**Background**

Offices, schools and showrooms of four to six storeys often have glass fronts that are too high for a pole and too small for a permanent cradle. Cleaning contractors now hire a lift or rope climbers for them. We need a portable, rope-hung window cleaning robot that two people bring in a van, rig from the roof and run from the ground. Each machine is made to order for one contractor, about 20 a year. It is a middle-priced professional tool, and its owner must be able to repair it.

**Goals**

- Clean walls up to 20 m high from two roof anchors up to 8 m apart, at the anchors' level.
- Travel at 0.1 m/s or more while cleaning.
- Scrub an unbroken strip at least 0.4 m wide in each pass, and reach into the corners of the panes.
- Cross cover caps that stand up to 30 mm off the glass, both upright and level ones.
- Stay pressed to the glass without any hold on the facade.
- Let the operator on the ground see the glass that is being cleaned.
- Hold its place if the power fails. It must be possible to stop it at the machine and from the ground.

**Constraints**

- At most 20 kg without the hanging supply lines.
- It passes a door 0.8 m wide when fully assembled.
- It carries its own supply lines, which weigh 5 kg with the hose full.
- Supply: one 230 V socket, 1000 W; pure water at 3 bar through a 10 mm hose, at most 2 l/min. With the tap shut, the pressure may reach 6 bar.
- Outdoor use in spray and rain, IP44.
- Wear parts, electronics and drives can be replaced with hand tools.

---

## What hangs on the lines

I budget 15.6 kg for the robot, but size the lines for 18 kg plus 5 kg of supply lines, about 225 N. With both lines 60° from the vertical, each pulls 225 / (2 cos 60°) = 225 N. Flatter lines pull more, so 60° is the limit. The lowest corner needs √(20² + 8²) = 21.5 m of line; each drum holds 30 m.

## Choices that set the layout

| Question | Taken | Rejected, and why |
|---|---|---|
| Where to wind | two winches on board | Winches on the roof need power and rigging there at every 8 m bay |
| How to press on the glass | propeller, 30 N | Slanting lines: anchors 20 m × 30/225 = 2.7 m behind the glass. Suction: the seal opens at a 30 mm cap |
| Line path | each drum winds the far side's line, 305 mm lead, 1.5° fleet angle | Own side: 91 mm lead, 5.0°, which calls for a level wind |
| Brush mounting | 690 mm arms, 3.3° for 40 mm of travel | 200 mm arms tilt 11.5°, which brings the skids' rims within 24 mm of the glass |

The frame is 500 × 170 × 535 mm, in three bays. Mains supplies fill the closed side bays, and the control box the middle one. The brush stands above the frame, so the propeller sits on the top rail, 138 mm below the brush's axis. At mid-height that lever would be 400 mm, and 30 N would tip the frame with 12 N m instead of 4.1 N m.

## Winches and line posts

The line is 2 mm braided polyethylene of 4 kN, 18 times the pull. It runs from the drum under a measuring roller, up through the roof and over a sheave on a post. The roller has its own encoder, because each layer changes the drum's radius.

The sheaves stand 277 mm above the frame. At 60° the outgoing line alone pulls sideways with 195 N, or 54 N m at a post's foot. A 20 × 1.5 tube has 375 mm³ there: 144 MPa, while 6061-T6 keeps about 115 MPa beside a weld. A wire stay from axle to axle therefore joins the two side pulls, which are equal and opposite.

## Torque at each drive

| Axis | Needed | Available | What carries it |
|---|---|---|---|
| Winch | 225 N × 0.048 m = 10.8 N m | 0.21 × 120 × 0.6 = 15 N m running; about 13 from rest | 12 mm shaft; 172 N on the lower 6001 bearing |
| Winch, no power | 10.8 N m | brake 0.5 × 120 = 60 N m | worm gear, keyed drum |
| Propeller | 1 N m at 3,800 rpm (estimate) | 1 N m rated, 1.6 peak | motor's own bearings, plate on the top rail |
| Brush | 26 N × 0.6 × 0.07 m = 1.1 N m | 1.1 × 30/16 × 0.95 = 2.0 N m | T5 belt, two 6001 bearings |

At 37.5 rpm and a radius of 34 mm, with 21.5 m paid out, the line runs at 0.13 m/s. It runs faster on a fuller drum.

## Brush, skids and water

Two springs push the arms out. Each is compressed by 25.1 mm at 0.413 N/mm, which gives 2 × 10.4 × 485/690 = 15 N at the brush. With the arms' weight and the brush's drag, I estimate that they yield between 22 and 32 N.

Ball castors in cones limit how far the bristles are crushed. The balls stand 18 mm behind the bristle tips; at 23 mm the brush core would be only 27 mm off the glass, too low for a 30 mm cap. The cones' 39° flanks meet an upright cap and lift the arms over it.

Five nozzles of 0.3 l/min at 3 bar use 1.5 l/min. With the balls on the glass the jets are at least 54 mm long, and their 110° fans at least 155 mm wide at a pitch of 117, so they overlap. A hood keeps the spray off the propeller.

## Materials and processes for twenty machines

Nothing here repays a mould. Shapes come from stock, sheet or powder.

| Pieces | Material | Process | What it asks of the shape |
|---|---|---|---|
| 18 frame tubes, 2 line posts | aluminium 6061-T6 | saw, drill, TIG weld, anodise | vents in every hollow; hidden holes drilled before welding |
| Arms, brace | aluminium 6063-T6 | saw, drill; slots milled | straight lengths |
| Roof, flanks, pan, bay walls, brackets | aluminium 5052-H32 | laser, brake | straight bends, open corners |
| Bearing plates and blocks, line guides | aluminium 6061-T6 | mill | bored seats |
| Drums, measuring rollers | aluminium 6061-T6 | turn | running faces cut in one chucking |
| Drum shafts, brush axles | stainless steel 304 | turn, mill keyways | shoulders, with circlip grooves or pin holes |
| Back panel, lip, hood | PP | laser, hot bend | straight bends; the panel stays flat |
| Front panes | PC | rout | wide screw holes |
| Control box, guards, skids, arm shoes, terminal caps | PA12 | sinter | even walls; the box is painted to close its pores |

Bought: gear motors, brakes, encoders, propeller and its motor, brushes, belt, castors, valve, supplies, contactor, camera, the operator's receiver with its screen, the hand control, sensors and all fastenings. The bearings are stainless and sealed.

## Power, leads and stopping

Two 500 W supplies give 24 V. The propeller takes 19 A from one, 456 W. That supply is good for 300 W in still air, so a fan draws air along it. The other feeds winches, brush and controls: 2 × 3.9 + 2.8 + 1.3 = 11.9 A, or 286 W without a fan.

Mains, water and stop cable come up from the ground. A ribbed clamp on the low rail carries the hose, and a lanyard carries the mains coupler, so no plug bears weight. Leads leave the box downward through glands and cross the pan clear of its floor.

A button on the flank, one on the ground, a limit sensor or a winch overload opens the contactor whatever the processor does. The brakes then close and the valve shuts. A camera on a mast that reaches 0.5 m out looks back at the brush and the glass.

## Building it and opening it again

1. Weld the frame, drill it and anodise it.
2. Fit the side bays, their lids and the roof.
3. Add the measuring units and the winches, which are built on the bench; then the line guides and the stay.
4. Fit the box, flanks and back panel.
5. Hang the complete arms on two shoulder screws.
6. Add the mast and the propeller motor, and connect the leads in the open box.
7. Close the pan, box lid and panes. The propeller follows, and the coupler with the supply lines comes last.

Pan, lid and panes are screwed, so the electronics can be reached again. The power supplies' screws are reached with a pane off, and on the right with the air duct off as well. The roof and the bay lids are riveted, and stay on in service.

## Check against the brief

| Target | Verdict |
|---|---|
| 20 m wall, anchors 8 m apart | Partly missed. The line is long enough, but the 60° limit leaves about 2.3 m below the anchors' level unreached in mid-span, and 4.6 m under each anchor. The lowest 0.7 m also stays dry, as the brush is above the frame. To ask the buyer: can the anchors stand 4 m apart for the top band, which halves it, and may a pole do the foot? |
| 0.1 m/s | Met by calculation: 0.13 m/s at the slowest |
| Strip of 0.4 m | Met at 474 mm, provided that the crushed bristles spread over the 4.5 mm between their rings; to be tested. Beside it, the arms leave gaps of 34 and 57 mm before the end brushes, so the controller sets the passes 450 mm apart, and the strips overlap by 474 − 450 = 24 mm |
| Pane corners | To be tested; the domed end brushes are the widest point |
| 30 mm caps, upright | Clearance not shown. With the frame upright it is 32 mm or more under the brush core, the nozzles and the cones' rims. But the frame may lean by 3°, and the brush's axis is 196 mm above the balls: toward the glass, that can take 196 × sin 3° = 10 mm from the core's clearance, and about 5 mm from the nozzles'. How far the arms swing back then has to be worked out before release; if it is too little, the skids must move toward the glass. Skids 5 mm farther from the glass would miss by 3 mm with the arms fully out, with 27 mm under the core; where they stand it is 27 + 5 = 32 mm, with 23 − 5 = 18 mm of bristle crushed. Crossing is to be tested |
| 30 mm caps, level | Missed under thrust: bolt heads and the belt shield at the arms' ends stand 21 mm off the glass. With the thrust cut they stand 39 mm off, so the operator cuts it at each level cap; crossing that way is to be tested |
| Pressed to the glass | To be tested; thrust and arm force are estimates |
| View from the ground | Camera and transmitter fitted; a 5.8 GHz receiver with a screen and a hand control for the robot's radio are to be bought for the operator and packed with each robot. Neither is in the model yet. The picture is to be tested |
| Holds without power; two stops | Met: 60 N m against 10.8; a button at each place |
| 20 kg | Met as drawn, on the 15.6 kg estimate. Not shown with stand and cage, for which 20 − 15.6 = 4.4 kg are left, or 2.4 kg within the 18 kg used for sizing; to be weighed with both |
| 0.8 m door | Met as drawn: 722 mm over the end brushes; the stand has to keep within the 800 mm too |
| 5 kg of supply lines | Met: included in every line load |
| 230 V, 1000 W | Met by calculation in normal work only: 742 W at 24 V, about 790 W from the socket, as the supplies lose some 6%. The brush is limited to 2.8 A, which still gives its 2.0 N m. At 4.4 A, all drives at their limits would take 953 W at 24 V, or 953 / 0.94 = 1014 W from the socket; with the limit they take (953 − 38) / 0.94 = 973 W. That is too close to count as met: the supplies' loss is to be measured, and if it exceeds 8.5%, the drives' limits must come down |
| 3 bar, 2 l/min | Met for the flow: 1.5 l/min at the foot of the wall. At 20 m the water column takes 2 of the 3 bar, which leaves about 0.9 l/min; whether the fans still overlap there is to be tested |
| 6 bar, IP44 | To be tested |
| Repair with hand tools | Partly met: the brushes are pinned, and the electronics and drives are screwed on. A power supply's cap and cables are sealed to it, a castor is glued into its skid, and the camera is bedded in its case with silicone, so these are replaced together. Pressed bearings need a workshop, so spare winches, measuring units and brush axles are stocked with theirs fitted |
| Middle price | Not costed |

There are five more weak spots, all still open. The winch has little in hand from rest, about 13 N m against 10.8, so a start at the 60° limit is to be tested before release; if it stalls, the gear motor must be stronger. The unfanned supply runs close to its 300 W, at 286 W in a closed bay; the heat there has to be worked out, and may call for a second fan. If one line fails, the robot swings under the other anchor, so the ground below is closed off. It can swing 8 m past that anchor, so the barriers reach 9 m beyond both. Safe standing is missed: it stands only on level ground, and is held while it is rigged. It needs a stand that won't tip on a slope; the width has to be worked out. Guarding the propeller is missed too: it is open, 0.2 m from the stop button. It needs a cage, whose mounting and gaps between bars have to be worked out. Its weight and loss of thrust are to be tested, as is the camera's view through its bars; at 19 of 20.8 A, the supply can hardly make up lost thrust.

The model that follows has neither stand nor cage. Next:

1. Work out and draw both; without them it isn't released.
2. Work out how far the arms swing back when the frame leans, then test the crossing of both kinds of cap and the winches' start at the 60° limit. These also hold up the release.
3. Settle the rest with buyer and suppliers before delivery.

design.py (build123d, millimetres) builds the pieces and their assembly, and ends with product, the parts list, where each made piece names the folder of its shop programs. Its other words: bodies: what moves as one, the first standing still; joins: how the copies of a body hold; joints: a tree, each at 0 in the pose drawn; stops: copies that meet at the end of a range; couples: gears, screws, belts and cables; springs: their two ends; cables: drawn only; order: each copy with the way it comes from, and how far; show: about six seconds of the product at work; stands: false if it is held, hung or bolted down; mounted: what a wall, door or bench holds; carries: the load of its use; yearly: how many are made in a year; spec: the ratings, loads, sizes and flows of such a product; drives: what moves each axis; tools: tool points with their payload. Part 1 of 5:

FILE: design.py
import math

from build123d import *


# Rope-hung facade cleaner. x runs along the wall, +y points at the glass, and the outer face of the frame lies on y = 0.

# Frame: 20 x 20 tube, TIG welded
WIDTH, DEPTH, HEIGHT = 500, 170, 535
BASE = 700  # underside of the frame as it hangs
TOP = BASE + HEIGHT
TUBE, TUBE_R = 20, 1
TUBE_WALL, LIGHT_WALL = 1.5, 1.2  # of the top tubes, which carry the lines, and of those below them
TUBE_VENT, TUBE_VENT_INSET = 6, 10  # welding gas, the anodiser's baths and rain leave every hollow
EARTH_TAB, EARTH_TAB_X, EARTH_TAB_STUD = (20, 26, 3), -76, 16  # on the back low rail
POST_X, DIVIDER_X = (WIDTH - TUBE) / 2, 105
FRONT_Y, MID_Y, BACK_Y = TUBE / 2, DEPTH / 2, DEPTH - TUBE / 2
LOW_Z, HIGH_Z = BASE + TUBE / 2, TOP - TUBE / 2
RAIL_L, DIVIDER_L, CROSS_L = WIDTH - 2 * TUBE, HEIGHT - 2 * TUBE, DEPTH - 2 * TUBE
BAY_H = 370  # height of the closed side bays
RIVET_HOLE, NUT_HOLE, NUT_HEAD, BOSS_D, BOSS_HEAD = 4.1, 6, 0.8, 12, 1.5
CRUSH_D, CRUSH_L = 8, TUBE - TUBE_WALL  # sleeves that keep through bolts from crushing a tube
CLEAR = {3: 3.4, 4: 4.5, 5: 5.5, 6: 6.6, 8: 8.4}
PITCH = {3: 0.5, 4: 0.7, 5: 0.8, 6: 1, 8: 1.25}
CLINCH = {4: (5.4, 7.9, 2), 6: (8.7, 11, 4)}  # self-clinching nuts: hole, outside, height
LARGE_WASHER = {4: (4.3, 12, 1), 5: (5.3, 15, 1.2), 6: (6.4, 18, 1.6)}  # ISO 7093
TOOTHED_WASHER, LUG_T, LUG_L = (4.3, 8, 0.5), 0.8, 14  # DIN 6798 A, and the ring terminals on it
GAS_D, GAS_PITCH = 9.73, 0.907  # G1/8

# Covers; heights count from BASE
PANE_W, PANE_T, BEZEL_T, BEZEL_RIM = 158, 1.5, 0.6, 22
PANE_X = (WIDTH - PANE_W) / 2
PANE_SCREWS = [(x - PANE_X, 65 + 95 * k) for x in (DIVIDER_X, POST_X) for k in range(4)]
VENT_D, LEFT_VENTS, RIGHT_VENTS = 6, [(35, 230), (-28, 125)], [(5, 150)]
FLANK_W, FLANK_T, FLANK_RIVET_Y, FLANK_NOTCH = 136, 1, 45, 18
STOP_AT, STOP_HOLE = (55, 180), 22.3  # on the left flank, 190 clear of the propeller's tips
BACK_T, BACK_RIVET_Z = 1, (40, 195, 350)
BAY_T, BAY_FOOT, BAY_FLANGE, BAY_RIVET_Z, BAY_RIVET_Y = 1, 22, 20, (120, 290), 36
BAY_X = DIVIDER_X - TUBE / 2
BAY_LID_T, BAY_LID_LIP, BAY_LID_EAVE, BAY_LID_GAP, WELD_ROOM, SEALANT = 0.8, 7, 4, 0.8, 4, 5
ROOF_W, ROOF_FRONT, ROOF_T, ROOF_NOTCH = 524, 5, 2, (140, 36)
ROOF_RIVET_X, LINE_HOLES, LINE_HOLE = (-205, -100, 100, 205), [(-121, 81.5), (121, 85.5)], 12
PAN_W, PAN_D, PAN_H, PAN_T, PAN_BACK_H, PAN_SCREW_Y = 456, 165, 39.5, 1, 28, 28
PAN_Z = BASE - NUT_HEAD - PAN_H
TIE_RAIL_H, TIE_RAIL_T, TIE_RIVET_X, PAN_HOLE_Z = 36, 1, (-215, -130, 130, 215), 20
SOCKET_HOLE, STOP_HOLE_X, CAMERA_HOLE_Y, DRAIN_X, DRAIN_Z, DRAIN_HOLE = 10.2, 190, 100, -20, 10, 10.2
WEEP_D, WEEP_HOLES = 8, [(-165, 45), (156, 104)]
PAN_EARTH_AT = (50, 15)
LIP_W, LIP_T, LIP_SLOPE, LIP_REACH, LIP_EAR, LIP_CHEEK, LIP_SEAT = 544, 2, 5, 58, 45, 28, 22
LIP_RIVET_X, LIP_RIVET_Y = (-210, -70, 70, 210), 13
CORD_X, HOSE_X, STOP_CLIP_X, HANK_X = -66, -3, 56, 126
CORD_D, HOSE_D, STOP_D, HANK_D, CLIP_BAND, CLIP_TAB = 8, 10, 5, 25, 1.5, 9.5
CLAMP_SIZE, CLAMP_SCREW_X, CLAMP_RIBS, CLAMP_BITE, LANYARD_X, LANYARD_D = (42, 18, 7), 15, (-5, 0, 5), 0.5, 9, 2.5
FRAME_TIES, TIE_W, TIE_T = [(-DIVIDER_X, 378), (DIVIDER_X, 409), (POST_X, 392), (-DIVIDER_X, 450)], 3.6, 1.2

# Winches; z counts down from the roof's underside, and the motor points to -x
WINCH_X = 198
DRUM_FLANGE, DRUM_CORE, DRUM_HUB, DRUM_WIDTH, DRUM_RIM, DRUM_EDGE = 110, 50, 50, 18, 5, 2  # a narrow, deep spool; its flanges taper from root to edge
DRUM_FILLET, DRUM_HOLES, DRUM_HOLE_D, DRUM_HOLE_PCD = 1.5, 6, 9, 30  # at the flanges' roots; the holes lighten the core
DRUM_L = DRUM_WIDTH + 2 * DRUM_RIM
LINE_D, COIL_D, KNOT_HOLE = 2, 94, 3  # 30 m fill fourteen layers; eleven are on the drum, and 8 m are paid out
LINE_DROP = 71  # both lines cross the frame so far under the roof, level with the middle of the drums
KEEPER_GAP, KEEPER_T, KEEPER_SLOT = 0.7, 1.8, 6  # a keeper stands closer to a rim than half the line's thickness
SHROUD_WINDOW = (116, 168)  # degrees between which the line leaves the drum, full and empty
SEAT_FIT, SEAT_PLAY, JOURNAL_FIT = 0.02, 0.02, 0.006  # bearing seats N7 where pressed and H7 where slid in with retaining compound; journals k5
SHAFT, SLIDE_FIT, KEY_W, KEY_L, SHORT_KEY_L, KEY_DEPTH, HUB_KEY_DEPTH = 12, 0.02, 4, 20, 16, 2.5, 1.8  # DIN 6885 A
COLLAR_D, COLLAR_L = 16, 2.5
LINE_BEARING, BIG_BEARING, SMALL_BEARING = (15, 32, 9, 20.4), (12, 28, 8, 17.1), (8, 19, 6, 11.5)  # 6002, 6001 and 698: bore, outside, width, inner ring
BIG_CLIP, SMALL_CLIP = (11.5, 1, 1.8, 3.3), (7.6, 0.8, 1.5, 3.2)  # DIN 471: groove, thickness, back, lug
SPIDER_T, SPIDER_ARM, SPIDER_HUB, SPIDER_ANGLE, SPIDER_SEAT, SPIDER_BORE, SPIDER_SINK = 8, 14, 38, 55, 7, 24, 11.2
SPACER_R, SPIDER_SCREW_R, SPACER_D, SPACER_THREAD = 67, 54, 10, 12
DRUM_Z = -LINE_DROP - DRUM_L / 2
JOURNAL_Z = DRUM_Z - COLLAR_L
GEARBOX_Z = JOURNAL_Z - BIG_BEARING[2] - (SPIDER_T - SPIDER_SEAT)
SPACER_L = -GEARBOX_Z - 2 * SPIDER_T
PLANET_RATIO, PLANET_D, PLANET_L = 3, 42, 20  # the stage between motor and worm
WORM_RATIO, WORM_MODULE, WORM_D, WORM_L, WHEEL_W = 40, 1.25, 12, 24, 12
WHEEL_D = WORM_RATIO * WORM_MODULE
WORM_CENTRE, GEARBOX_H, GEARBOX_EAR, WORM_Z = (WHEEL_D + WORM_D) / 2, 44, 4, -23
MOTOR_START, MOTOR_D, MOTOR_L, MOTOR_TAIL = 47, 52, 85, 6
BRAKE_D, BRAKE_L, BRAKE_PCD = 46, 25, 40
ENCODER_D, ENCODER_Z, ENCODER_EAR_R, ENCODER_EAR_ANGLE, ENCODER_EAR_T = 28, (8.5, 22), 20, 120, 1
SHAFT_TOP, SHAFT_END = -1.5, GEARBOX_Z - GEARBOX_H - 4

# Line posts and measuring rollers
LINE_POST_X, LINE_POST_LEAN, LINE_POST_L, LINE_POST_D, LINE_POST_WALL = 49, 10.5, 288, 20, 1.5
LINE_Y = 75  # the lines leave the guides over the centre of mass of the working robot
GUIDE_H, GUIDE_D, GUIDE_SOCKET, GUIDE_NOSE, GUIDE_THREAD = 20, 26, 16, 12, 13
TOP_SHEAVE_D, TOP_SHEAVE_ROOT, TOP_SHEAVE_W, TOP_SLEEVE, TOP_KEEPER_PIN, STAY_EYE_T = 30, 24, 8, 12, 22, 2
GUIDE_REACH = LINE_Y - FRONT_Y - TOP_SLEEVE / 2
SHEAVE_D, SHEAVE_ROOT, SHEAVE_W, SHEAVE_Z0 = 46, 40, 10, -7  # the last is the groove's middle, from the block's face
SHEAVE_X, SHEAVE_YAW = 107, 6.8  # each roller faces the half-full drum of the other side
SHEAVE_R = (SHEAVE_ROOT + LINE_D) / 2
SHEAVE_Z = TOP - LINE_DROP + SHEAVE_R
BLOCK_L, BLOCK_BOSS, BLOCK_FOOT, BLOCK_BOLT_X, BLOCK_BOLTS = 34, 38, 24, -4, (6.5, 27.5)
BLOCK_BORES, BLOCK_WEB = (28, 16), 3  # behind the front and the rear seat
BLOCK_RISE, KEEPER_SCREW_Y, KEEPER_TAB = TOP - TUBE - SHEAVE_Z, 20, 3
SENSOR_SIZE, SENSOR_BORE, SENSOR_SCREWS, SENSOR_OUTLET = (60, 30, 14), 10, [(24, -8), (24, 8)], (38, 8, 10)  # the last: place, diameter, length
SPINDLE_SHOULDERS, SPINDLE_TIP = (19, 11), 11

# Propeller, 500 x 250, right-handed about +y
PROP_Z, PROP_ANGLE, PROP_PITCH, PROP_HUB, PROP_HUB_L = TOP - 5, 43, 250, 32, 12
BLADE = [(10, 22, 10), (35, 30, 8), (70, 45, 6), (110, 46, 5), (160, 38, 4), (210, 26, 2.6), (240, 16, 1.8), (250, 8, 1.2)]  # radius, chord, thickness
OUTRUNNER_D, OUTRUNNER_BASE, OUTRUNNER_L, OUTRUNNER_NOSE, OUTRUNNER_SHAFT, OUTRUNNER_PCD = 60, 9, 54, 64, 96, 30
PROP_PLATE_T, PROP_PLATE_BOLT_X, PROP_PLATE_SINK, PROP_WASHER = 4, 34.5, 9, (8.4, 30, 1.5)
ESC_Y, ESC_SIZE, ESC_SCREWS = 110, (36, 70, 18), 50

# Roller arms; z runs along the arm from its pivot, y toward the glass
ARM_LEAN, ARM_SWING, PROFILE, SHOULDER_L = 20, 3.3, 20, 30
ARM_X = WIDTH / 2 + BOSS_HEAD + SHOULDER_L / 2
ARM_START, ARM_END, SHOE_PIN_Z, SHOE_TOP, SHOE_D = 9, 687, 22, 32, 26
PROFILE_SIDE = [(10, 10), (3.1, 10), (3.1, 8.2), (5.8, 8.2), (5.8, 6.8), (2.9, 3.9)]  # half a side of the 20 x 20 profile, slot 6
PROFILE_CORE, PROFILE_LIP = 4.2, 1.8
BRUSH_Z, PILLOW_H, PILLOW_T, PILLOW_BORE = 690, 36, 14, 24
PILLOW_SPAN, PILLOW_BOLTS, STAY_Z = (-43, 27), (-37, -20), 20  # from the roller's axis; no bolt head stands beyond it on the glass side
BRUSH_Y = -(PROFILE + PILLOW_H) / 2
PILLOW_X = ARM_X - PILLOW_T / 2
BRUSH_D, BRUSH_CORE, TUFT_ROWS, TUFT_PITCH, TUFTS, SEGMENTS, CORE_MARGIN = 150, 50, 3, 14.5, 26, 11, 1.75
SEGMENT_L = TUFT_ROWS * TUFT_PITCH
CORE_L, CORE_PIN = SEGMENTS * SEGMENT_L + 2 * CORE_MARGIN, SEGMENT_L + CORE_MARGIN
STUB_COLLAR, STUB_IN, STUB_OUT, BALL_Z, BALL_D, PIN_D = 7, 60, 38, 26.5, 44, 4
BRACE_Z, BRACE_L, BRACE_RIVET_X, CHEEK_T, CHEEK_TOP, CHEEK_SCREW_Z = 485, 498, (224, 238), 3, 650, (510, 603)
CHEEK_X = ARM_X - PROFILE / 2 - CHEEK_T
SKID_AT, SKID_D, SKID_TOP, SKID_H, SKID_T, SKID_WEB, SKID_SCREWS = (88.7, 523.7), 120, 40, 32, 2, 5, [(22, 522), (22, 548)]  # its flank rises at 39 degrees, and is higher than a cap
CASTOR_BALL, CASTOR_D, CASTOR_L, CASTOR_RIM, CASTOR_SEAT, CASTOR_PROUD = 15, 24, 11.5, 31, 5.5, 4  # the bristles stand 18 proud of the balls
CAP_T, CAP_PEG, CAP_GRIP = 3, 6, 0.2  # the nylon peg is so much thicker than the profile's core hole
SEAL_L = 4.5
SPRAY_AT, SPRAY_D, SPRAY_WALL, NOZZLE_X, NOZZLE_AIM, BAR_TIE_X = (20, 590), 14, 3, (-234, -117, 0, 117, 234), 20, 245
HOOD_W, HOOD_T, HOOD_R, HOOD_FACET, HOOD_SKIRT, HOOD_ROOF, HOOD_ROOF_ANGLE = 572, 1.5, 88, 40, 45, 70, 50
STAY_L = HOOD_R - PILLOW_H / 2
SEAT_Z, SEAT_T, SEAT_FOOT, SEAT_RIVETS = BASE + 450, 4, 56, (20, 44)
SPRING_D, SPRING_WIRE, SPRING_FREE, SPRING_COILS, BUMPER_L, REBOUND_T = 18, 1.3, 82, 13, 29, 8
ROD_SLOT = (15, 10)  # in the brace, along and across the arms, round an M6 bolt

# Roller drive: T5 belt, 16 to 30 teeth
BELT_PITCH, BELT_TEETH, BELT_W, BELT_CENTRES, BELT_LEAN = 5, 76, 10, 132.03, 5
SMALL_PULLEY, BIG_PULLEY = (16, 28, 18, 6, 8, 4), (30, 51, 34, 8, 12, 5)  # teeth, flange, hub, hub length, bore, set screw
PULLEY_FACE, PULLEY_FLANGE = 12, 1.5
PULLEY_L = BIG_PULLEY[3] + PULLEY_FACE + 2 * PULLEY_FLANGE
BELT_X = PILLOW_X - STUB_COLLAR - PULLEY_FLANGE - PULLEY_FACE / 2
GEARED_X, GEARED_D, GEARED_BOX, GEARED_L, GEARED_PCD, GEARED_BOSS = 226, 42, 41.5, 108.5, 32, 25
GEARED_AT = (BRUSH_Y - BELT_CENTRES * math.sin(math.radians(BELT_LEAN)), BRUSH_Z - BELT_CENTRES * math.cos(math.radians(BELT_LEAN)))
BRACKET_T, BRACKET_FOOT, BRACKET_BOLT_X, BRACKET_SLIDE = 3, 50, (208, 189), 10
GUARD_T, GUARD_GAP, GUARD_Z, GUARD_LUG = 2, 4, (7.5, 30), 38  # along the motor's shaft from its face; the lug stands beyond the roller's axis
GUARD_SCREWS, SHIELD_SCREWS = [(-27, -7), (-27, 7)], [(60, 50), (86, 49)]  # along and across the belt, from the motor's axis
SHIELD_RIB = (6, 12)  # height and width; it stays behind the castor balls

# Mast and camera head
MAST_D, MAST_WALL, MAST_BEND, MAST_FOOT, MAST_PIN_Z = 16, 1, 48, 385, (400, 500)
MAST_PATH = [(0, 0, 0), (0, 0, 185), (-19, 0, 365), (-66, -502, 365)]
WRAP_T, WRAP_SPAN, MAST_TIES = 0.8, (34, 450), (60, 200, 330, 440)  # from the mast's end
MAST_BANDS, FOOT_BAND_Z = (20, 110), 175  # ties on the bare tube: up from its first bend, and up from its foot
HEAD_SIZE, HEAD_WALL, HEAD_YAW, HEAD_SOCKET_X, HEAD_SOCKET_L, LENS_X, LENS_D = (62, 34, 30), 2, 18, 21, 28, -10, 14
HEAD_SCREWS, AERIAL_TIP, AERIAL_CAP, CAMERA_W = [(-25, 9), (25, -9)], (112, 0, -20), 30, 19
SMA_D, SMA_PITCH = 6.35, 0.706  # 1/4-36 UNS

# Control box; z counts from its underside, y from its rim
BOX_W, BOX_H, BOX_D, BOX_WALL, BOX_RIM, LID_T, LID_FIELD, LID_RECESS = 180, 194, 100, 2.5, 7, 4, 163, 1.5
BOX_PLAY, BOX_BOSS, BOX_FLOAT_HOLE = 1, 12.5, 6  # shims fill the play at each side, and wide holes in the bay walls take up the frame's error
BOX_Z = BASE + TUBE + 1.5
LID_SCREW_X, LID_SCREW_Z, LID_WASHER = 78, 12, (4.3, 9, 1.5)
LID_SCREWS = [(s * x, z) for s in (-1, 1) for x in (30, LID_SCREW_X) for z in (LID_SCREW_Z, BOX_H - LID_SCREW_Z)] + [(s * LID_SCREW_X, BOX_H / 2) for s in (-1, 1)]
BOX_MOUNTS, LID_CLIP_Z, INLET_Z, BREATHERS = [(29, 30), (29, 181)], 178, 55, [(-18, 54), (18, 54)]
GASKET_T, GASKET_W, GASKET_GROOVE = 3, 3, 2  # closed-cell foam, squeezed by a third when the lid meets the rim
GLANDS = {
    "left mains": (-68, 36, 16), "left supply": (-34, 36, 16), "propeller": (0, 36, 16), "right mains": (34, 36, 16), "right supply": (68, 36, 16),
    "earth": (-76, 60, 12), "left winch": (-49, 60, 16), "roller": (-17, 60, 12), "valve": (17, 60, 12), "right winch": (49, 60, 16), "fan": (76, 60, 12),
    "stop button": (-68, 84, 12), "left encoders": (-34, 84, 12), "ground stop": (0, 84, 12), "right encoders": (34, 84, 12), "camera": (68, 84, 12),
}
GLAND_BOSS, GLAND_PITCH, GLAND_PLAY, GLAND_NUT_H, INLET_THREAD = 4, 1.5, 0.4, 2.8, 16
BOARD_T, BOARD_BOSS, BOSS_L, BOARD_INSET = 1.6, 6, 11, 4.5  # the bosses go on behind the wall, so that their holes are blind
RETURN_AT, RETURN_SCREWS, RETURN_H, RETURN_WAYS, RETURN_PITCH = (17, 19, 26), 68, 13, 7, 8  # low at the front, where it hides no terminal
DRIVER_SIZE, DRIVER_AT = (54, 60), [(x, 145) for x in (-55, 0, 55)]
CONTROLLER_SIZE, CONTROLLER_AT = (104, 76), (0, 75)
DRIVER_PLUGS = {"load": (0, -23), "power": (-10, 24), "signal": (9, 25)}
CONTROLLER_PLUGS = {
    "stop button": (-36, -31.5), "left encoders": (-19, -31.5), "ground stop": (0, -31.5), "right encoders": (14, -31.5), "fan": (30, -31.5), "camera": (39, -31.5),
    "left winch": (-30, 32), "roller": (-10, 32), "right winch": (10, 32), "propeller": (33, 32), "power": (44.5, -12), "coil": (46, 12),
}
POWER_PITCH = 3.96  # JST VH, the controller's 24 V inlet
CONTACTOR_AT, MAINS_BLOCK_AT, MODULE_SCREWS, MODULE_ROW, CONTACTOR_H, MAINS_BLOCK_H = (69, 66), (-69, 66), 62, 19, 44, 34
BARRIER_X, BARRIER_T = -54, 1.6  # between the mains block and the controller
SUPPLY_SIZE, SUPPLY_Z, SUPPLY_EAR, SUPPLY_EAR_T = (31, 81, 232), 38, 11, 2
SUPPLY_SCREWS = [(y, z) for y in (-34, 34) for z in (-SUPPLY_EAR / 2, SUPPLY_SIZE[2] + SUPPLY_EAR / 2)]  # reached with the pane off
TERMINAL_CAP, TERMINAL_CAP_T, SUPPLY_LEAD_Y = (29, 58, 14), 1.5, 20
FAN_Z, FAN_S, FAN_T, FAN_PITCH, FAN_FLANGE, FAN_BORE, FAN_HUB, FAN_STRUT = 332, 60, 25, 50, 4, 57, 31, 3  # a 60 mm fan, over the propeller's supply
LOUVRE_T, LOUVRE_H = 2, 8
DUCT_W, DUCT_D, DUCT_T, DUCT_FLANGE, DUCT_FOOT = 86, 43, 1, 17, 66
DUCT_SCREWS = [(y, z) for y in (-53, 53) for z in (105, 330)]
VALVE_Z, VALVE_Y, VALVE_OUT, VALVE_SCREWS, EARTH_AT = 288, 95, 18, (-12, 12), (52, 32)

# Supply bundle
COUPLER_AT, COUPLER_AXIS, COUPLER_UP = (-114, -68, 232), (0.73, 0.53, 0.43), (0.1, -0.7, 0.7)
COUPLER_SHAPE = [(0, 0), (27, 0), (31, 3), (31, 8), (29, 8), (29, 10), (35, 12), (35, 66), (30, 75), (30, 85), (26, 100), (26, 122), (18, 126), (18, 130), (21, 131), (21, 150), (12, 156), (0, 156)]
PLUG_THREAD = 18
COUPLER_TIE_Z, LANYARD_NECK, SOCKET_REACH, SOCKET_DEPTH, CORD_BOW = 80, 128, 40, 13.5, [(2, -36, 395), (-48, -25, 480), (-82, -18, 590)]
COUPLER_SOCKETS = {"cord": ((0, 0, 96), (0.75, 0, 0.66)), "feed": ((0, 0, 100), (-0.55, 0.83, 0.1))}
FEED_PLUG_AT, HOSE_COUPLING_AT, GROUND_STOP_AT = (190, 70), (215, 0), (50, 190)

UP, DOWN = (Align.CENTER, Align.CENTER, Align.MIN), (Align.CENTER, Align.CENTER, Align.MAX)
X, Y, Z = Vector(1, 0, 0), Vector(0, 1, 0), Vector(0, 0, 1)
SIDES = (-1, 1)


# Features that many pieces share


def sin(angle):
    return math.sin(math.radians(angle))


def cos(angle):
    return math.cos(math.radians(angle))


def facing(at, way, x_dir=None):
    """The place at a point whose z points that way."""
    return Location(Plane(at, z_dir=way, x_dir=x_dir))


def spot(place, *point):
    """A point of a placed piece, in the product's frame."""
    return (place * Pos(*point)).position


def way_of(place, way):
    return spot(place, *way) - place.position


def ring_of(radius, angles):
    return [(radius * cos(a), radius * sin(a)) for a in angles]


def corners_of(size, inset):
    return [(i * (size[0] / 2 - inset), j * (size[1] / 2 - inset)) for i in SIDES for j in SIDES]


def rod(at, along, d, length, mode=Mode.ADD):
    with Locations(facing(at, along)):
        Cylinder(d / 2, length, align=UP, mode=mode)


def drill(holes):
    """Holes as (mouth, direction, diameter, depth)."""
    for hole in holes:
        rod(*hole, mode=Mode.SUBTRACT)


def tap_blind(at, along, d, depth):
    """A blind thread, with three pitches of core hole and the drill's point under it."""
    core, deep = d - PITCH[d], depth + 3 * PITCH[d]
    drill([(at, along, d, depth), (at, along, core, deep)])
    with Locations(facing(Vector(at) + Vector(along) * deep, along)):
        Cone(core / 2, 0, 0.3 * core, align=UP, mode=Mode.SUBTRACT)


def turned(points, mode=Mode.ADD):
    """Revolves an outline of (radius, z) about Z."""
    with BuildSketch(Plane.XZ) as outline:
        Polygon(*points, align=None)
    revolve(outline.sketch, Axis.Z, mode=mode)


def solid(shape):
    """Closes a turned shape along its axis."""
    return [(0, shape[0][1]), *shape, (0, shape[-1][1])]


def hexagon(flats, z, height, mode=Mode.ADD):
    with BuildSketch(Plane.XY.offset(z)) as outline:
        RegularPolygon(flats / 2, 6, major_radius=False)
    extrude(outline.sketch, height, dir=Z, mode=mode)


def block(x, y, z, mode=Mode.ADD):
    """A box between two values on each axis."""
    with Locations((sum(x) / 2, sum(y) / 2, sum(z) / 2)):
        Box(abs(x[1] - x[0]), abs(y[1] - y[0]), abs(z[1] - z[0]), mode=mode)


def window(radius, angles, z):
    """Cuts a sector about Z, between two angles and two heights."""
    with BuildSketch(Plane.XY.offset(z[0])) as sector:
        Polygon((0, 0), *ring_of(2 * radius, (angles[0], sum(angles) / 2, angles[1])), align=None)
    extrude(sector.sketch, z[1] - z[0], dir=Z, mode=Mode.SUBTRACT)


def bent_section(plane, points, t, r):
    """The section of a sheet that lies to the left of a polyline, bent with inside radius r."""
    line = [Vector(*p) for p in points]
    lefts = [Z.cross(b - a).normalized() for a, b in zip(line, line[1:])]
    other = [p + (m + n) * (t / (1 + m.dot(n))) for p, m, n in zip(line, lefts[:1] + lefts, lefts + lefts[-1:])]
    with BuildSketch(plane) as section:
        Polygon(*[(p.X, p.Y) for p in line + other[::-1]], align=None)
        for k in range(1, len(line) - 1):
            inner, outer = (other[k], line[k]) if lefts[k - 1].cross(lefts[k]).Z > 0 else (line[k], other[k])
            fillet(section.vertices().sort_by_distance(inner)[0], r)
            fillet(section.vertices().sort_by_distance(outer)[0], r + t)
    return section.sketch


def keyway(z, width=KEY_W, length=KEY_L, floor=SHAFT / 2 - KEY_DEPTH):
    """A closed keyway on the +x side of a shaft along Z."""
    with BuildSketch(Plane.YZ.offset(floor)) as slot:
        with Locations((0, z)):
            SlotOverall(length, width, rotation=90)
    extrude(slot.sketch, width, dir=X, mode=Mode.SUBTRACT)


# Frame


def square_tube(plane, length, holes, wall=LIGHT_WALL):
    with BuildPart() as tube:
        with BuildSketch(plane):
            RectangleRounded(TUBE, TUBE, TUBE_R)
            Rectangle(TUBE - 2 * wall, TUBE - 2 * wall, mode=Mode.SUBTRACT)
        extrude(amount=length / 2, both=True)
        drill(holes)
    return tube.part


def wall_holes(side, centres, d, through=False):
    """Holes in that side of a frame tube, at points of its axis."""
    return [(c + side * (TUBE / 2), -side, d, TUBE if through else 2 * TUBE_WALL) for c in centres]


def bolt_holes(side, centres):
    """For M5 bolts with a crush sleeve, which goes in from that side."""
    return wall_holes(side, centres, CRUSH_D + 0.1) + wall_holes(side, centres, CLEAR[5], through=True)


def upright(heights):
    return [Z * (z - HEIGHT / 2) for z in heights]


def clip_offset(d):
    """From a P-clip's screw to its cable."""
    return d / 2 + CLIP_TAB


PANE_NUTS = wall_holes(-Y, upright(sorted({z for _, z in PANE_SCREWS})), NUT_HOLE)
BAY_RIVETS = wall_holes(X, upright(BAY_RIVET_Z), RIVET_HOLE, through=True)
FLANK_RIVETS = wall_holes(X, [Y * s * FLANK_RIVET_Y for s in SIDES], RIVET_HOLE)
ROOF_RIVETS = wall_holes(Z, [X * x for x in ROOF_RIVET_X], RIVET_HOLE)
CORD_CLIP_X, CLAMP_NUT_X = CORD_X + clip_offset(CORD_D), [HOSE_X + s * CLAMP_SCREW_X for s in SIDES]
POST_WAYS = [Vector(s * sin(LINE_POST_LEAN), 0, cos(LINE_POST_LEAN)) for s in SIDES]
HALVES = [Pos(0, MID_Y, 0) * Rot(0, 0, turn) for turn in (180, 0)]  # the left hoist is the right one, turned half round
SHEAVES = [half * Pos(SHEAVE_X, 0, SHEAVE_Z) * Rot(0, 0, SHEAVE_YAW) * facing(Y * SHEAVE_Z0, -Y, X) for half in HALVES]
BLOCK_SCREWS = [spot(sheave, BLOCK_BOLT_X, HIGH_Z - SHEAVE_Z, z) for sheave in SHEAVES for z in BLOCK_BOLTS]  # at the high cross tubes' mid height
HOLES = {
    "left post": PANE_NUTS,
    "mast post": PANE_NUTS + wall_holes(X, upright(MAST_PIN_Z), PIN_D, through=True),
    "back post": wall_holes(Y, upright(BACK_RIVET_Z), RIVET_HOLE),
    "front divider": PANE_NUTS,
    "back divider": wall_holes(Y, upright([BACK_RIVET_Z[0], BACK_RIVET_Z[-1]] + [SEAT_Z - BASE - z for z in SEAT_RIVETS]), RIVET_HOLE),
    "front low rail": wall_holes(-Y, [X * x for x in (CORD_CLIP_X, *CLAMP_NUT_X)], NUT_HOLE),
    "back low rail": wall_holes(Y, [X * 0], RIVET_HOLE),
    "front high rail": ROOF_RIVETS + wall_holes(-Y, [X * HANK_X], NUT_HOLE) + bolt_holes(-Y, [X * s * PROP_PLATE_BOLT_X for s in SIDES]),
    "back high rail": ROOF_RIVETS,
    "low cross tube": FLANK_RIVETS + wall_holes(-Z, [Y * s * PAN_SCREW_Y for s in SIDES], NUT_HOLE),
    "mid cross tube": FLANK_RIVETS + wall_holes(Z, [Y * s * BAY_RIVET_Y for s in SIDES], RIVET_HOLE),
    "high cross tube": bolt_holes(-Z, [at - (DIVIDER_X, MID_Y, HIGH_Z) for at in BLOCK_SCREWS[2:]]),
    "brace": wall_holes(Y, [X * s * x for s in SIDES for x in BRACE_RIVET_X], RIVET_HOLE) + bolt_holes(-Y, [X * -x for x in BRACKET_BOLT_X]),
}
RAIL_VENTS, CROSS_VENTS = [wall_holes(Z, [way * s * (length / 2 - TUBE_VENT_INSET) for s in SIDES], TUBE_VENT, through=True) for way, length in ((X, RAIL_L), (Y, CROSS_L))]
AT_DIVIDERS = [X * s * DIVIDER_X for s in SIDES]
FIRST_HOLES = {  # drilled before welding: the vents, and what no drill reaches in the frame
    "divider": BAY_RIVETS,
    "low rail": RAIL_VENTS + wall_holes(Z, AT_DIVIDERS, TUBE_VENT, through=True),
    "back high rail": RAIL_VENTS + wall_holes(-Z, AT_DIVIDERS, TUBE_VENT),
    "front high rail": RAIL_VENTS + wall_holes(-Z, AT_DIVIDERS, TUBE_VENT) + wall_holes(Z, [X * s * LINE_POST_X for s in SIDES], TUBE_VENT, through=True),
    "cross tube": CROSS_VENTS,
    "low cross tube": CROSS_VENTS + wall_holes(X, [Y * 0], BOSS_D, through=True),
}


def make_left_post():
    return square_tube(Plane.XY, HEIGHT, HOLES["left post"])


def make_mast_post():
    return square_tube(Plane.XY, HEIGHT, HOLES["mast post"])


def make_back_post():
    return square_tube(Plane.XY, HEIGHT, HOLES["back post"])


def make_front_divider():
    return square_tube(Plane.XY, DIVIDER_L, FIRST_HOLES["divider"] + HOLES["front divider"])


def make_back_divider():
    return square_tube(Plane.XY, DIVIDER_L, FIRST_HOLES["divider"] + HOLES["back divider"])


def make_front_low_rail():
    return square_tube(Plane.YZ, RAIL_L, FIRST_HOLES["low rail"] + HOLES["front low rail"])


def make_back_low_rail():
    return square_tube(Plane.YZ, RAIL_L, FIRST_HOLES["low rail"] + HOLES["back low rail"])


def make_front_high_rail():
    return square_tube(Plane.YZ, RAIL_L, FIRST_HOLES["front high rail"] + HOLES["front high rail"], TUBE_WALL)


def make_back_high_rail():
    return square_tube(Plane.YZ, RAIL_L, FIRST_HOLES["back high rail"] + HOLES["back high rail"], TUBE_WALL)


def make_low_cross_tube():
    return square_tube(Plane.XZ, CROSS_L, FIRST_HOLES["low cross tube"] + HOLES["low cross tube"])


def make_mid_cross_tube():
    return square_tube(Plane.XZ, CROSS_L, FIRST_HOLES["cross tube"] + HOLES["mid cross tube"])


def make_high_cross_tube():
    return square_tube(Plane.XZ, CROSS_L, FIRST_HOLES["cross tube"] + HOLES["high cross tube"], TUBE_WALL)


HOLES["earth tab"] = [((0, -EARTH_TAB_STUD, EARTH_TAB[2] / 2), -Z, CLEAR[4], EARTH_TAB[2])]


def make_earth_tab():
    """Welded on by y = 0; its faces are masked in the bath, for the frame's earth stud."""
    with BuildPart() as tab:
        Box(*EARTH_TAB, align=(Align.CENTER, Align.MAX, Align.CENTER))
        drill(HOLES["earth tab"])
    return tab.part


BOSS_R, BOSS_FLANGE, BOSS_THREAD = BOSS_D / 2 - 0.05, 16, 6
BOSS_SHAPE = [(BOSS_R - 0.4, -TUBE), (BOSS_R, 0.4 - TUBE), (BOSS_R, 0), (BOSS_FLANGE / 2, 0), (BOSS_FLANGE / 2, BOSS_HEAD)]


def make_pivot_boss():
    """Welded through a low cross tube, for an arm's shoulder screw."""
    with BuildPart() as boss:
        turned(solid(BOSS_SHAPE))
        drill([((0, 0, BOSS_HEAD), -Z, BOSS_THREAD, TUBE + BOSS_HEAD)])
    return boss.part


HOLES["line post"] = [((-LINE_POST_D / 2, 0, LINE_POST_L - GUIDE_SOCKET / 2), X, PIN_D, LINE_POST_D)]
HOLES["line guide"] = [((-GUIDE_D / 2, 0, GUIDE_SOCKET / 2), X, PIN_D, GUIDE_D), ((0, GUIDE_REACH - TOP_KEEPER_PIN, 0), Z, PIN_D, GUIDE_H)]
GUIDE_AXLE = ((0, GUIDE_REACH, GUIDE_H / 2), -Y, 6, GUIDE_THREAD)


def make_line_post():
    with BuildPart() as post:
        with BuildSketch(Plane.XY.offset(-LINE_POST_D)):
            Circle(LINE_POST_D / 2)
            Circle(LINE_POST_D / 2 - LINE_POST_WALL, mode=Mode.SUBTRACT)
        extrude(amount=LINE_POST_L + LINE_POST_D)
        split(bisect_by=Plane((0, 0, 0), z_dir=POST_WAYS[0]))  # mitred foot
        drill(HOLES["line post"])
    return post.part


def make_line_guide():
    """Caps a post, and holds the top sheave out toward the glass."""
    with BuildPart() as guide:
        with BuildSketch() as outline:
            Circle(GUIDE_D / 2)
            Rectangle(GUIDE_NOSE, GUIDE_REACH, align=(Align.CENTER, Align.MIN))
            fillet([v for v in outline.vertices() if abs(abs(v.X) - GUIDE_NOSE / 2) < 0.01 and v.Y < GUIDE_D], 5)
            fillet(outline.vertices().group_by(Axis.Y)[-1], 0.5)
        extrude(amount=GUIDE_H)
        drill([((0, 0, 0), Z, LINE_POST_D + 0.1, GUIDE_SOCKET), *HOLES["line guide"]])
        tap_blind(*GUIDE_AXLE)
    return guide.part


def make_top_sheave():
    """z = 0 is the guide's end face."""
    rim, root, middle, side = TOP_SHEAVE_D / 2, TOP_SHEAVE_ROOT / 2, TOP_SLEEVE / 2, TOP_SHEAVE_W / 2
    with BuildPart() as sheave:
        turned([(4.55, middle - side), (rim, middle - side), (rim, middle - 2.8), (root, middle - 1.2), (root, middle + 1.2), (rim, middle + 2.8), (rim, middle + side), (4.55, middle + side)])
    return sheave.part


def make_top_sleeve():
    """Inner ring of the top sheave's bearing, with its two spacers."""
    side = (TOP_SLEEVE - TOP_SHEAVE_W) / 2 - 0.3
    with BuildPart() as ring:
        turned([(3.05, 0), (5.5, 0), (5.5, side), (4.5, side), (4.5, TOP_SLEEVE - side), (5.5, TOP_SLEEVE - side), (5.5, TOP_SLEEVE), (3.05, TOP_SLEEVE)])
    return ring.part


def make_top_keeper():
    """Rings the top sheave. The line comes in through the lower slot, and leaves by the upper one at up to 75 degrees to either side."""
    inner, back, collar = TOP_SHEAVE_D / 2 + KEEPER_GAP, 1.5, TOP_KEEPER_PIN + 5
    outer, slot = inner + KEEPER_T, [(TOP_SLEEVE + s * KEEPER_SLOT) / 2 for s in SIDES]
    with BuildPart() as keeper:
        turned([(6, 0), (outer, 0), (outer, TOP_SLEEVE - 0.5), (inner, TOP_SLEEVE - 0.5), (inner, back), (6, back)])
        window(outer, (5, 175), slot)
        window(outer, (220, 320), slot)
        Box(GUIDE_NOSE + 4.4, GUIDE_H + 4.4, collar, align=DOWN)
        Box(GUIDE_NOSE + 0.4, GUIDE_H + 0.4, collar, align=DOWN, mode=Mode.SUBTRACT)
        drill([((0, -GUIDE_H, -TOP_KEEPER_PIN), Y, PIN_D, 2 * GUIDE_H)])
    return keeper.part


STAY_HALF = LINE_POST_X + (LINE_POST_L - GUIDE_SOCKET + GUIDE_H / 2) * sin(LINE_POST_LEAN)


def make_post_stay():
    """A wire as thin as the lines, from axle to axle: their side pulls meet in it, and don't bend the posts."""
    blade, barrel = 19, 16
    with BuildPart() as stay:
        with BuildSketch():
            with Locations(*[(s * STAY_HALF, 0) for s in SIDES]):
                Circle(6.5)
            with Locations(*[(s * (STAY_HALF - blade / 2), 0) for s in SIDES]):
                Rectangle(blade, 6)
            with Locations(*[(s * STAY_HALF, 0) for s in SIDES]):
                Circle(3.15, mode=Mode.SUBTRACT)
        extrude(amount=STAY_EYE_T / 2, both=True)
        for s in SIDES:
            rod(X * s * (STAY_HALF - blade), X * -s, 4.5, barrel)
        rod(X * (STAY_HALF - blade - 1), -X, 2, 2 * (STAY_HALF - blade - 1))
    return stay.part


# Covers


def pane(vents):
    with BuildPart() as sheet:
        with BuildSketch(Plane.XZ):
            RectangleRounded(PANE_W, BAY_H, 3, align=(Align.CENTER, Align.MIN))
            with Locations(*PANE_SCREWS):
                Circle(CLEAR[5] / 2, mode=Mode.SUBTRACT)  # room for the plastic to grow
            with Locations(*vents):
                Circle(VENT_D / 2, mode=Mode.SUBTRACT)
        extrude(amount=PANE_T / 2, both=True)
    return sheet.part


def make_left_pane():
    return pane(LEFT_VENTS)


def make_right_pane():
    return pane(RIGHT_VENTS)


def make_bezel():
    with BuildPart() as bezel:
        with BuildSketch(Plane.XZ):
            with Locations((0, BAY_H / 2)):
                RectangleRounded(PANE_W, BAY_H, 3)
                RectangleRounded(PANE_W - 2 * BEZEL_RIM, BAY_H - 2 * BEZEL_RIM, 3, mode=Mode.SUBTRACT)
            with Locations(*PANE_SCREWS):
                Circle(CLEAR[4] / 2, mode=Mode.SUBTRACT)
        extrude(amount=BEZEL_T / 2, both=True)
    return bezel.part


FLANK_HOLES = [(s * FLANK_RIVET_Y, z) for s in SIDES for z in (TUBE / 2, BAY_H - TUBE / 2)]
BACK_HOLES = [(0, TUBE / 2)] + [(s * POST_X, z) for s in SIDES for z in BACK_RIVET_Z] + [(s * DIVIDER_X, z) for s in SIDES for z in (BACK_RIVET_Z[0], BACK_RIVET_Z[-1])]
BAY_HOLES = [(s * (MID_Y - FRONT_Y), z) for s in SIDES for z in BAY_RIVET_Z]
BAY_SPAN = POST_X - TUBE / 2 - BAY_X  # from a bay's wall to its posts
FLANGE_RIVETS, LID_RIVETS = [[(x, s * BAY_RIVET_Y, BAY_H + BAY_LID_T) for s in SIDES] for x in (BAY_FLANGE / 2, BAY_SPAN + TUBE / 2)]
ROOF_HOLES = [(x, y) for x in ROOF_RIVET_X for y in (FRONT_Y, BACK_Y)]
SPIDER_ANGLES = (SPIDER_ANGLE, 180 - SPIDER_ANGLE, 180 + SPIDER_ANGLE, -SPIDER_ANGLE)
SPACERS, SPIDER_SCREWS = ring_of(SPACER_R, SPIDER_ANGLES), ring_of(SPIDER_SCREW_R, SPIDER_ANGLES)
ROOF_SCREWS = [(s * WINCH_X + x, MID_Y + y) for s in SIDES for x, y in SPIDER_SCREWS]
ESC_HOLES = [(0, ESC_Y + s * ESC_SCREWS / 2) for s in SIDES]
SENSORS = [facing((*at, TOP + ROOF_T), Z, X * s) for s, at in zip(SIDES, LINE_HOLES)]


def flank(buttons):
    with BuildPart() as panel:
        with BuildSketch(Plane.YZ):
            RectangleRounded(FLANK_W, BAY_H, 3, align=(Align.CENTER, Align.MIN))
            SlotCenterToCenter(TUBE, FLANK_NOTCH, rotation=90, mode=Mode.SUBTRACT)  # round the arm's pivot
            with Locations(*FLANK_HOLES):
                Circle(RIVET_HOLE / 2 + 0.05, mode=Mode.SUBTRACT)
        extrude(amount=FLANK_T)
        drill([((0, MID_Y - y, z), X, STOP_HOLE, FLANK_T) for y, z in buttons])
    return panel.part


def make_flank_panel():
    return flank([])


def make_stop_panel():
    return flank([STOP_AT])


def make_back_panel():
    with BuildPart() as panel:
        with BuildSketch(Plane.XZ):
            RectangleRounded(WIDTH, BAY_H, 3, align=(Align.CENTER, Align.MIN))
            with Locations(*BACK_HOLES):
                Circle(CLEAR[4] / 2, mode=Mode.SUBTRACT)
        extrude(amount=-BACK_T)
    return panel.part


def bay_wall(side, holes=()):
    """Inner wall of a side bay, with a flange for its lid. It carries a power supply and one side of the control box."""
    top, mounts = BAY_H - BAY_T, [(side * (LID_T + y - MID_Y), BOX_Z - BASE + z) for y, z in BOX_MOUNTS]
    with BuildPart() as wall:
        extrude(bent_section(Plane.XZ, [(0, BAY_FOOT), (0, top), (BAY_FLANGE, top)], BAY_T, BAY_T), DEPTH / 2 - 2, both=True)
        for s in SIDES:  # the flange passes between the dividers
            block((-BAY_T, BAY_FLANGE), (s * (CROSS_L / 2 - BAY_LID_GAP), s * MID_Y), (top - 2.5, BAY_H), Mode.SUBTRACT)
        for centres, d in (([(y, SUPPLY_Z + z) for y, z in SUPPLY_SCREWS], CLINCH[4][0]), (mounts, BOX_FLOAT_HOLE), (BAY_HOLES + [EARTH_AT], CLEAR[4]), *holes):
            drill([((0, y, z), -X, d, BAY_T) for y, z in centres])
        drill([(at, -Z, RIVET_HOLE + 0.1, BAY_LID_T + BAY_T) for at in FLANGE_RIVETS])
    return wall.part


def make_bay_wall():
    return bay_wall(-1)


FAN_SCREWS = corners_of((FAN_PITCH, FAN_PITCH), 0)


def make_fan_wall():
    """The right bay's wall, which also carries the fan, its duct and the water valve."""
    screws = [(VALVE_Y - MID_Y + y, VALVE_Z) for y in VALVE_SCREWS] + [(y, FAN_Z + z) for y, z in FAN_SCREWS]
    return bay_wall(1, [(screws, CLEAR[4]), (DUCT_SCREWS, CLINCH[4][0]), ([(0, FAN_Z)], FAN_BORE)])


def make_bay_lid():
    """Roofs a side bay between its four uprights. Its lips hang over pane, back panel and bay wall, and it is bedded in sealant."""
    t, eave, low, edge = BAY_LID_T, DEPTH / 2 + BAY_LID_EAVE, BAY_H - BAY_LID_LIP, -BAY_T - BAY_LID_GAP
    start, end = TUBE + BAY_LID_GAP, BAY_SPAN - BAY_LID_GAP
    with BuildPart() as lid:
        extrude(bent_section(Plane.YZ.offset(start), [(-eave, low), (-eave, BAY_H), (eave, BAY_H), (eave, low)], t, t), end - start, dir=X)
        extrude(bent_section(Plane.XZ, [(edge, low), (edge, BAY_H), (end, BAY_H)], t, t), CROSS_L / 2 - BAY_LID_GAP, both=True)
        block((end, BAY_SPAN + TUBE), [s * (CROSS_L / 2 - WELD_ROOM) for s in SIDES], (BAY_H, BAY_H + t))  # on the mid cross tube
        drill([(at, -Z, RIVET_HOLE + 0.1, t) for at in FLANGE_RIVETS + LID_RIVETS])
    return lid.part


def make_bay_seal():
    """A fillet on the lid, round the two inner faces of an upright; their corner lies on the origin."""
    with BuildPart() as bead:
        block((-TUBE, SEALANT), (-TUBE, SEALANT), (0, SEALANT - 1))
        top = bead.edges().group_by(Axis.Z)[-1]
        chamfer([top.sort_by(Axis.X)[-1], top.sort_by(Axis.Y)[-1]], SEALANT - 2)
        block((-TUBE, 0), (-TUBE, 0), (0, SEALANT), Mode.SUBTRACT)
    return bead.part

def make_roof():
    with BuildPart() as roof:
        with BuildSketch() as outline:
            with Locations((0, -ROOF_FRONT)):
                Rectangle(ROOF_W, DEPTH + ROOF_FRONT, align=(Align.CENTER, Align.MIN))
            Rectangle(ROOF_NOTCH[0], 2 * ROOF_NOTCH[1], mode=Mode.SUBTRACT)  # for posts and propeller motor
            fillet(outline.vertices(), 3)
            for centres, d in ((ROOF_HOLES, RIVET_HOLE + 0.1), (ROOF_SCREWS + ESC_HOLES, CLEAR[4]), ([(POST_X, FRONT_Y)], MAST_D + 0.5),
                               ([(at.X, at.Y) for at in BLOCK_SCREWS], CLEAR[5]), (LINE_HOLES, LINE_HOLE)):
                with Locations(*centres):
                    Circle(d / 2, mode=Mode.SUBTRACT)
        extrude(amount=ROOF_T)
        for centres, d in ((SENSOR_SCREWS, CLEAR[4]), ([(SENSOR_OUTLET[0], 0)], CLEAR[SENSOR_OUTLET[1]])):
            drill([(spot(sensor, x, y, -TOP), -Z, d, ROOF_T) for sensor in SENSORS for x, y in centres])
    return roof.part


TIE_HOLES = [(x, PAN_HOLE_Z) for x in TIE_RIVET_X]
STOP_CLIP_Z = PAN_HOLE_Z + 7
LIP_PLACE = Pos(0, PAN_D, PAN_BACK_H - PAN_T) * Rot(LIP_SLOPE, 0, 0) * Pos(0, 0, PAN_T)  # on the pan's back flange


def make_pan():
    """Floor of the frame. It holds no water: its corners are left open, two holes drain it, and the drain hose takes what these don't."""
    t, half, bend = PAN_T, PAN_W / 2, 2 * PAN_T
    lip_end = (PAN_D + LIP_SEAT * cos(LIP_SLOPE), PAN_BACK_H - t + LIP_SEAT * sin(LIP_SLOPE))
    across = [(-WIDTH / 2, PAN_H - t), (-half, PAN_H - t), (-half, 0), (half, 0), (half, PAN_H - t), (WIDTH / 2, PAN_H - t)]
    with BuildPart() as pan:
        extrude(bent_section(Plane.XZ.offset(-bend), across, t, t), PAN_D - 2 * bend, dir=Y)
        extrude(bent_section(Plane.YZ, [(0, PAN_H), (0, 0), (PAN_D, 0), (PAN_D, PAN_BACK_H - t), lip_end], t, t), half - bend, both=True)
        drill([((s * POST_X, MID_Y + k * PAN_SCREW_Y, PAN_H), -Z, CLEAR[4], t) for s in SIDES for k in SIDES])
        drill([((x, y, 0), Z, WEEP_D, t) for x, y in WEEP_HOLES])
        drill([((x, 0, z), Y, RIVET_HOLE + 0.1, t) for x, z in TIE_HOLES] + [((STOP_CLIP_X, 0, STOP_CLIP_Z), Y, CLINCH[4][0], t)])
        drill([((STOP_HOLE_X, 0, PAN_HOLE_Z), Y, SOCKET_HOLE, t), ((half, CAMERA_HOLE_Y, PAN_HOLE_Z), -X, SOCKET_HOLE, t)])
        drill([((DRAIN_X, PAN_D, DRAIN_Z), -Y, DRAIN_HOLE, t), ((PAN_EARTH_AT[0], PAN_D, PAN_EARTH_AT[1]), -Y, CLEAR[4], t)])
        drill([(spot(LIP_PLACE, x, LIP_RIVET_Y, 1), (0, sin(LIP_SLOPE), -cos(LIP_SLOPE)), RIVET_HOLE + 0.1, 3) for x in LIP_RIVET_X])
    return pan.part


def make_tie_rail():
    with BuildPart() as rail:
        with BuildSketch(Plane.XZ):
            with Locations((0, PAN_HOLE_Z)):
                RectangleRounded(PAN_W - 2, TIE_RAIL_H, 2)
            for centres, d in ((TIE_HOLES, RIVET_HOLE + 0.1), ([(STOP_CLIP_X, STOP_CLIP_Z)], CLEAR[4]), ([(STOP_HOLE_X, PAN_HOLE_Z)], SOCKET_HOLE)):
                with Locations(*centres):
                    Circle(d / 2, mode=Mode.SUBTRACT)
        extrude(amount=TIE_RAIL_T)
    return rail.part


def make_lip():
    """Catches what runs down the back panel, and leads it into the pan; the roller's own water runs down the glass."""
    half, low = LIP_W / 2, 2 * LIP_T + 2
    with BuildPart() as lip:
        extrude(bent_section(Plane.XZ.offset(LIP_EAR), [(-half, LIP_CHEEK), (-half, 0), (half, 0), (half, LIP_CHEEK)], LIP_T, LIP_T), LIP_EAR + LIP_REACH, dir=Y)
        with BuildSketch(Plane.YZ):
            Polygon((-LIP_EAR, 0), (LIP_REACH, 0), (LIP_REACH, low), (20, LIP_CHEEK), (5, LIP_CHEEK), (-LIP_EAR, low), align=None)
        extrude(amount=half, both=True, mode=Mode.INTERSECT)
        block((-PAN_W / 2 - 2, PAN_W / 2 + 2), (-LIP_EAR, -1.5), (0, LIP_T), Mode.SUBTRACT)
        drill([((x, LIP_RIVET_Y, 0), Z, CLEAR[4], LIP_T) for x in LIP_RIVET_X])
    return lip.part


# Winch


def make_spider():
    """Bearing plate of a winch; its outer face lies on z = 0."""
    with BuildPart() as plate:
        with BuildSketch() as outline:
            Circle(SPIDER_HUB / 2)
            for angle in SPIDER_ANGLES[:2]:
                SlotCenterToCenter(2 * SPACER_R, SPIDER_ARM, rotation=angle)
            fillet([v for v in outline.vertices() if abs(math.hypot(v.X, v.Y) - SPIDER_HUB / 2) < 0.01 and abs(v.Y) > 1], 4)
        extrude(amount=SPIDER_T)
        seat, floor = (BIG_BEARING[1] - SEAT_FIT) / 2, SPIDER_T - SPIDER_SEAT
        turned([(0, 0), (SPIDER_BORE / 2, 0), (SPIDER_BORE / 2, floor), (seat, floor), (seat, SPIDER_T - 0.4), (seat + 0.4, SPIDER_T), (0, SPIDER_T)], Mode.SUBTRACT)
        drill([((x, y, 0), Z, 4, SPIDER_T) for x, y in SPIDER_SCREWS])
        with Locations(*[facing((x, y, 0), -Z) for x, y in SPACERS]):
            CounterSinkHole(CLEAR[5] / 2, SPIDER_SINK / 2, counter_sink_angle=90)
    return plate.part


def pillar(length):
    with BuildPart() as bar:
        Cylinder(SPACER_D / 2, length, align=UP)
        chamfer(bar.edges().filter_by(GeomType.CIRCLE), 0.4)
        tap_blind((0, 0, 0), Z, 5, SPACER_THREAD)
        tap_blind((0, 0, length), -Z, 5, SPACER_THREAD)
    return bar.part


def make_winch_spacer():
    return pillar(SPACER_L)


KNOT_WAY = ((0, (DRUM_CORE + KNOT_HOLE) / 2 + DRUM_FILLET + 0.5, DRUM_L), -Z, KNOT_HOLE, DRUM_RIM)
HOLES["drum"] = [((x, y, DRUM_L), -Z, DRUM_HOLE_D, DRUM_L) for x, y in ring_of(DRUM_HOLE_PCD / 2, [(k + 0.5) * 360 / DRUM_HOLES for k in range(DRUM_HOLES)])]  # the keyway lies between two


def make_drum():
    flange, core, bore, taper = DRUM_FLANGE / 2, DRUM_CORE / 2, SHAFT / 2, DRUM_RIM - DRUM_EDGE
    with BuildPart() as drum:
        turned([(bore, 0), (DRUM_HUB / 2, 0), (flange, taper), (flange, DRUM_RIM), (core, DRUM_RIM), (core, DRUM_L - DRUM_RIM), (flange, DRUM_L - DRUM_RIM), (flange, DRUM_L - taper),
                (DRUM_HUB / 2, DRUM_L), (bore, DRUM_L)])
        fillet([e for e in drum.edges().filter_by(GeomType.CIRCLE) if e.radius == core and abs(e.arc_center.Z - DRUM_L / 2) <= DRUM_WIDTH / 2], DRUM_FILLET)
        chamfer([e for e in drum.edges().filter_by(GeomType.CIRCLE) if e.radius == bore or e.radius == flange and abs(e.arc_center.Z - DRUM_L / 2) <= DRUM_WIDTH / 2], 0.4)
        block((0, bore + HUB_KEY_DEPTH), (-KEY_W / 2, KEY_W / 2), (0, DRUM_L), Mode.SUBTRACT)
        drill([KNOT_WAY])  # the line's end comes up through the flange, and is eye-spliced round the shaft
        drill(HOLES["drum"])
    return drum.part


def make_drum_shroud():
    """Keeps slack turns between the drum's flanges. It sits on three spacers, from spider to spider."""
    inner, foot = DRUM_FLANGE / 2 + KEEPER_GAP, GEARBOX_Z + SPIDER_T - DRUM_Z
    posts = [at for at, angle in zip(SPACERS, SPIDER_ANGLES) if not SHROUD_WINDOW[0] < angle < SHROUD_WINDOW[1]]
    with BuildPart() as shroud:
        with BuildSketch():
            Circle(inner + KEEPER_T)
            with Locations(*[(x * 0.88, y * 0.88) for x, y in posts]):
                Circle(4)  # webs to the sleeves
            Circle(inner, mode=Mode.SUBTRACT)
        extrude(amount=DRUM_L)
        for x, y in posts:
            rod((x, y, foot), Z, SPACER_D + 3.4, SPACER_L - 0.3)
        drill([((x, y, foot), Z, SPACER_D + 0.4, SPACER_L) for x, y in posts])
        window(inner, SHROUD_WINDOW, (DRUM_RIM - 1, DRUM_L - DRUM_RIM + 1))
    return shroud.part


DRUM_KEY_Z, GEAR_KEY_Z = DRUM_Z + DRUM_L / 2, GEARBOX_Z + WORM_Z
UPPER_CLIP_Z, LOWER_CLIP_Z = DRUM_Z + DRUM_L, GEARBOX_Z - GEARBOX_H - 1 - BIG_CLIP[1]  # over the drum's hub, under the worm wheel
TOP_CLIP_Z = SPIDER_SEAT - SPIDER_T - BIG_BEARING[2] - BIG_CLIP[1]  # under the upper bearing
GROOVE_W, DRUM_GROOVES, DRUM_KEYS = BIG_CLIP[1] + 0.1, (LOWER_CLIP_Z - 0.1, UPPER_CLIP_Z, TOP_CLIP_Z - 0.1), [(DRUM_KEY_Z, KEY_L), (GEAR_KEY_Z, KEY_L)]
SLIDE_R, JOURNAL_R = (SHAFT - SLIDE_FIT) / 2, (SHAFT + JOURNAL_FIT) / 2
DRUM_SHAFT_SHAPE = [(SLIDE_R - 0.5, SHAFT_END), (SLIDE_R, SHAFT_END + 0.5), (SLIDE_R, GEARBOX_Z), (JOURNAL_R, JOURNAL_Z - BIG_BEARING[2]), (JOURNAL_R, JOURNAL_Z),
                    (COLLAR_D / 2, JOURNAL_Z), (COLLAR_D / 2, DRUM_Z), (SLIDE_R, DRUM_Z), (SLIDE_R, SHAFT_TOP - 0.5), (SLIDE_R - 0.5, SHAFT_TOP)]


def make_drum_shaft():
    with BuildPart() as shaft:
        turned(solid(DRUM_SHAFT_SHAPE))
        for z in DRUM_GROOVES:
            turned([(BIG_CLIP[0] / 2, z), (JOURNAL_R, z), (JOURNAL_R, z + GROOVE_W), (BIG_CLIP[0] / 2, z + GROOVE_W)], Mode.SUBTRACT)
        for z, length in DRUM_KEYS:
            keyway(z, length=length)
    return shaft.part


def make_line_coil():
    turns = round(DRUM_WIDTH / LINE_D)
    with BuildPart() as coil:
        with BuildSketch(Plane.XZ) as section:
            with BuildLine():
                crown = COIL_D / 2 - LINE_D / 4
                for k in range(turns):
                    ThreePointArc((crown, k * LINE_D), (COIL_D / 2, (k + 0.5) * LINE_D), (crown, (k + 1) * LINE_D))
                Polyline((crown, DRUM_WIDTH), (DRUM_CORE / 2, DRUM_WIDTH), (DRUM_CORE / 2, 0), (crown, 0))
            make_face()
            fillet(section.vertices().group_by(Axis.X)[0], DRUM_FILLET)
        revolve(axis=Axis.Z)
    return coil.part


GEARBOX_SCREWS = [(x, y) for x, y in SPIDER_SCREWS if x > 0 or y > 0]  # the planetary stage lies under the fourth arm
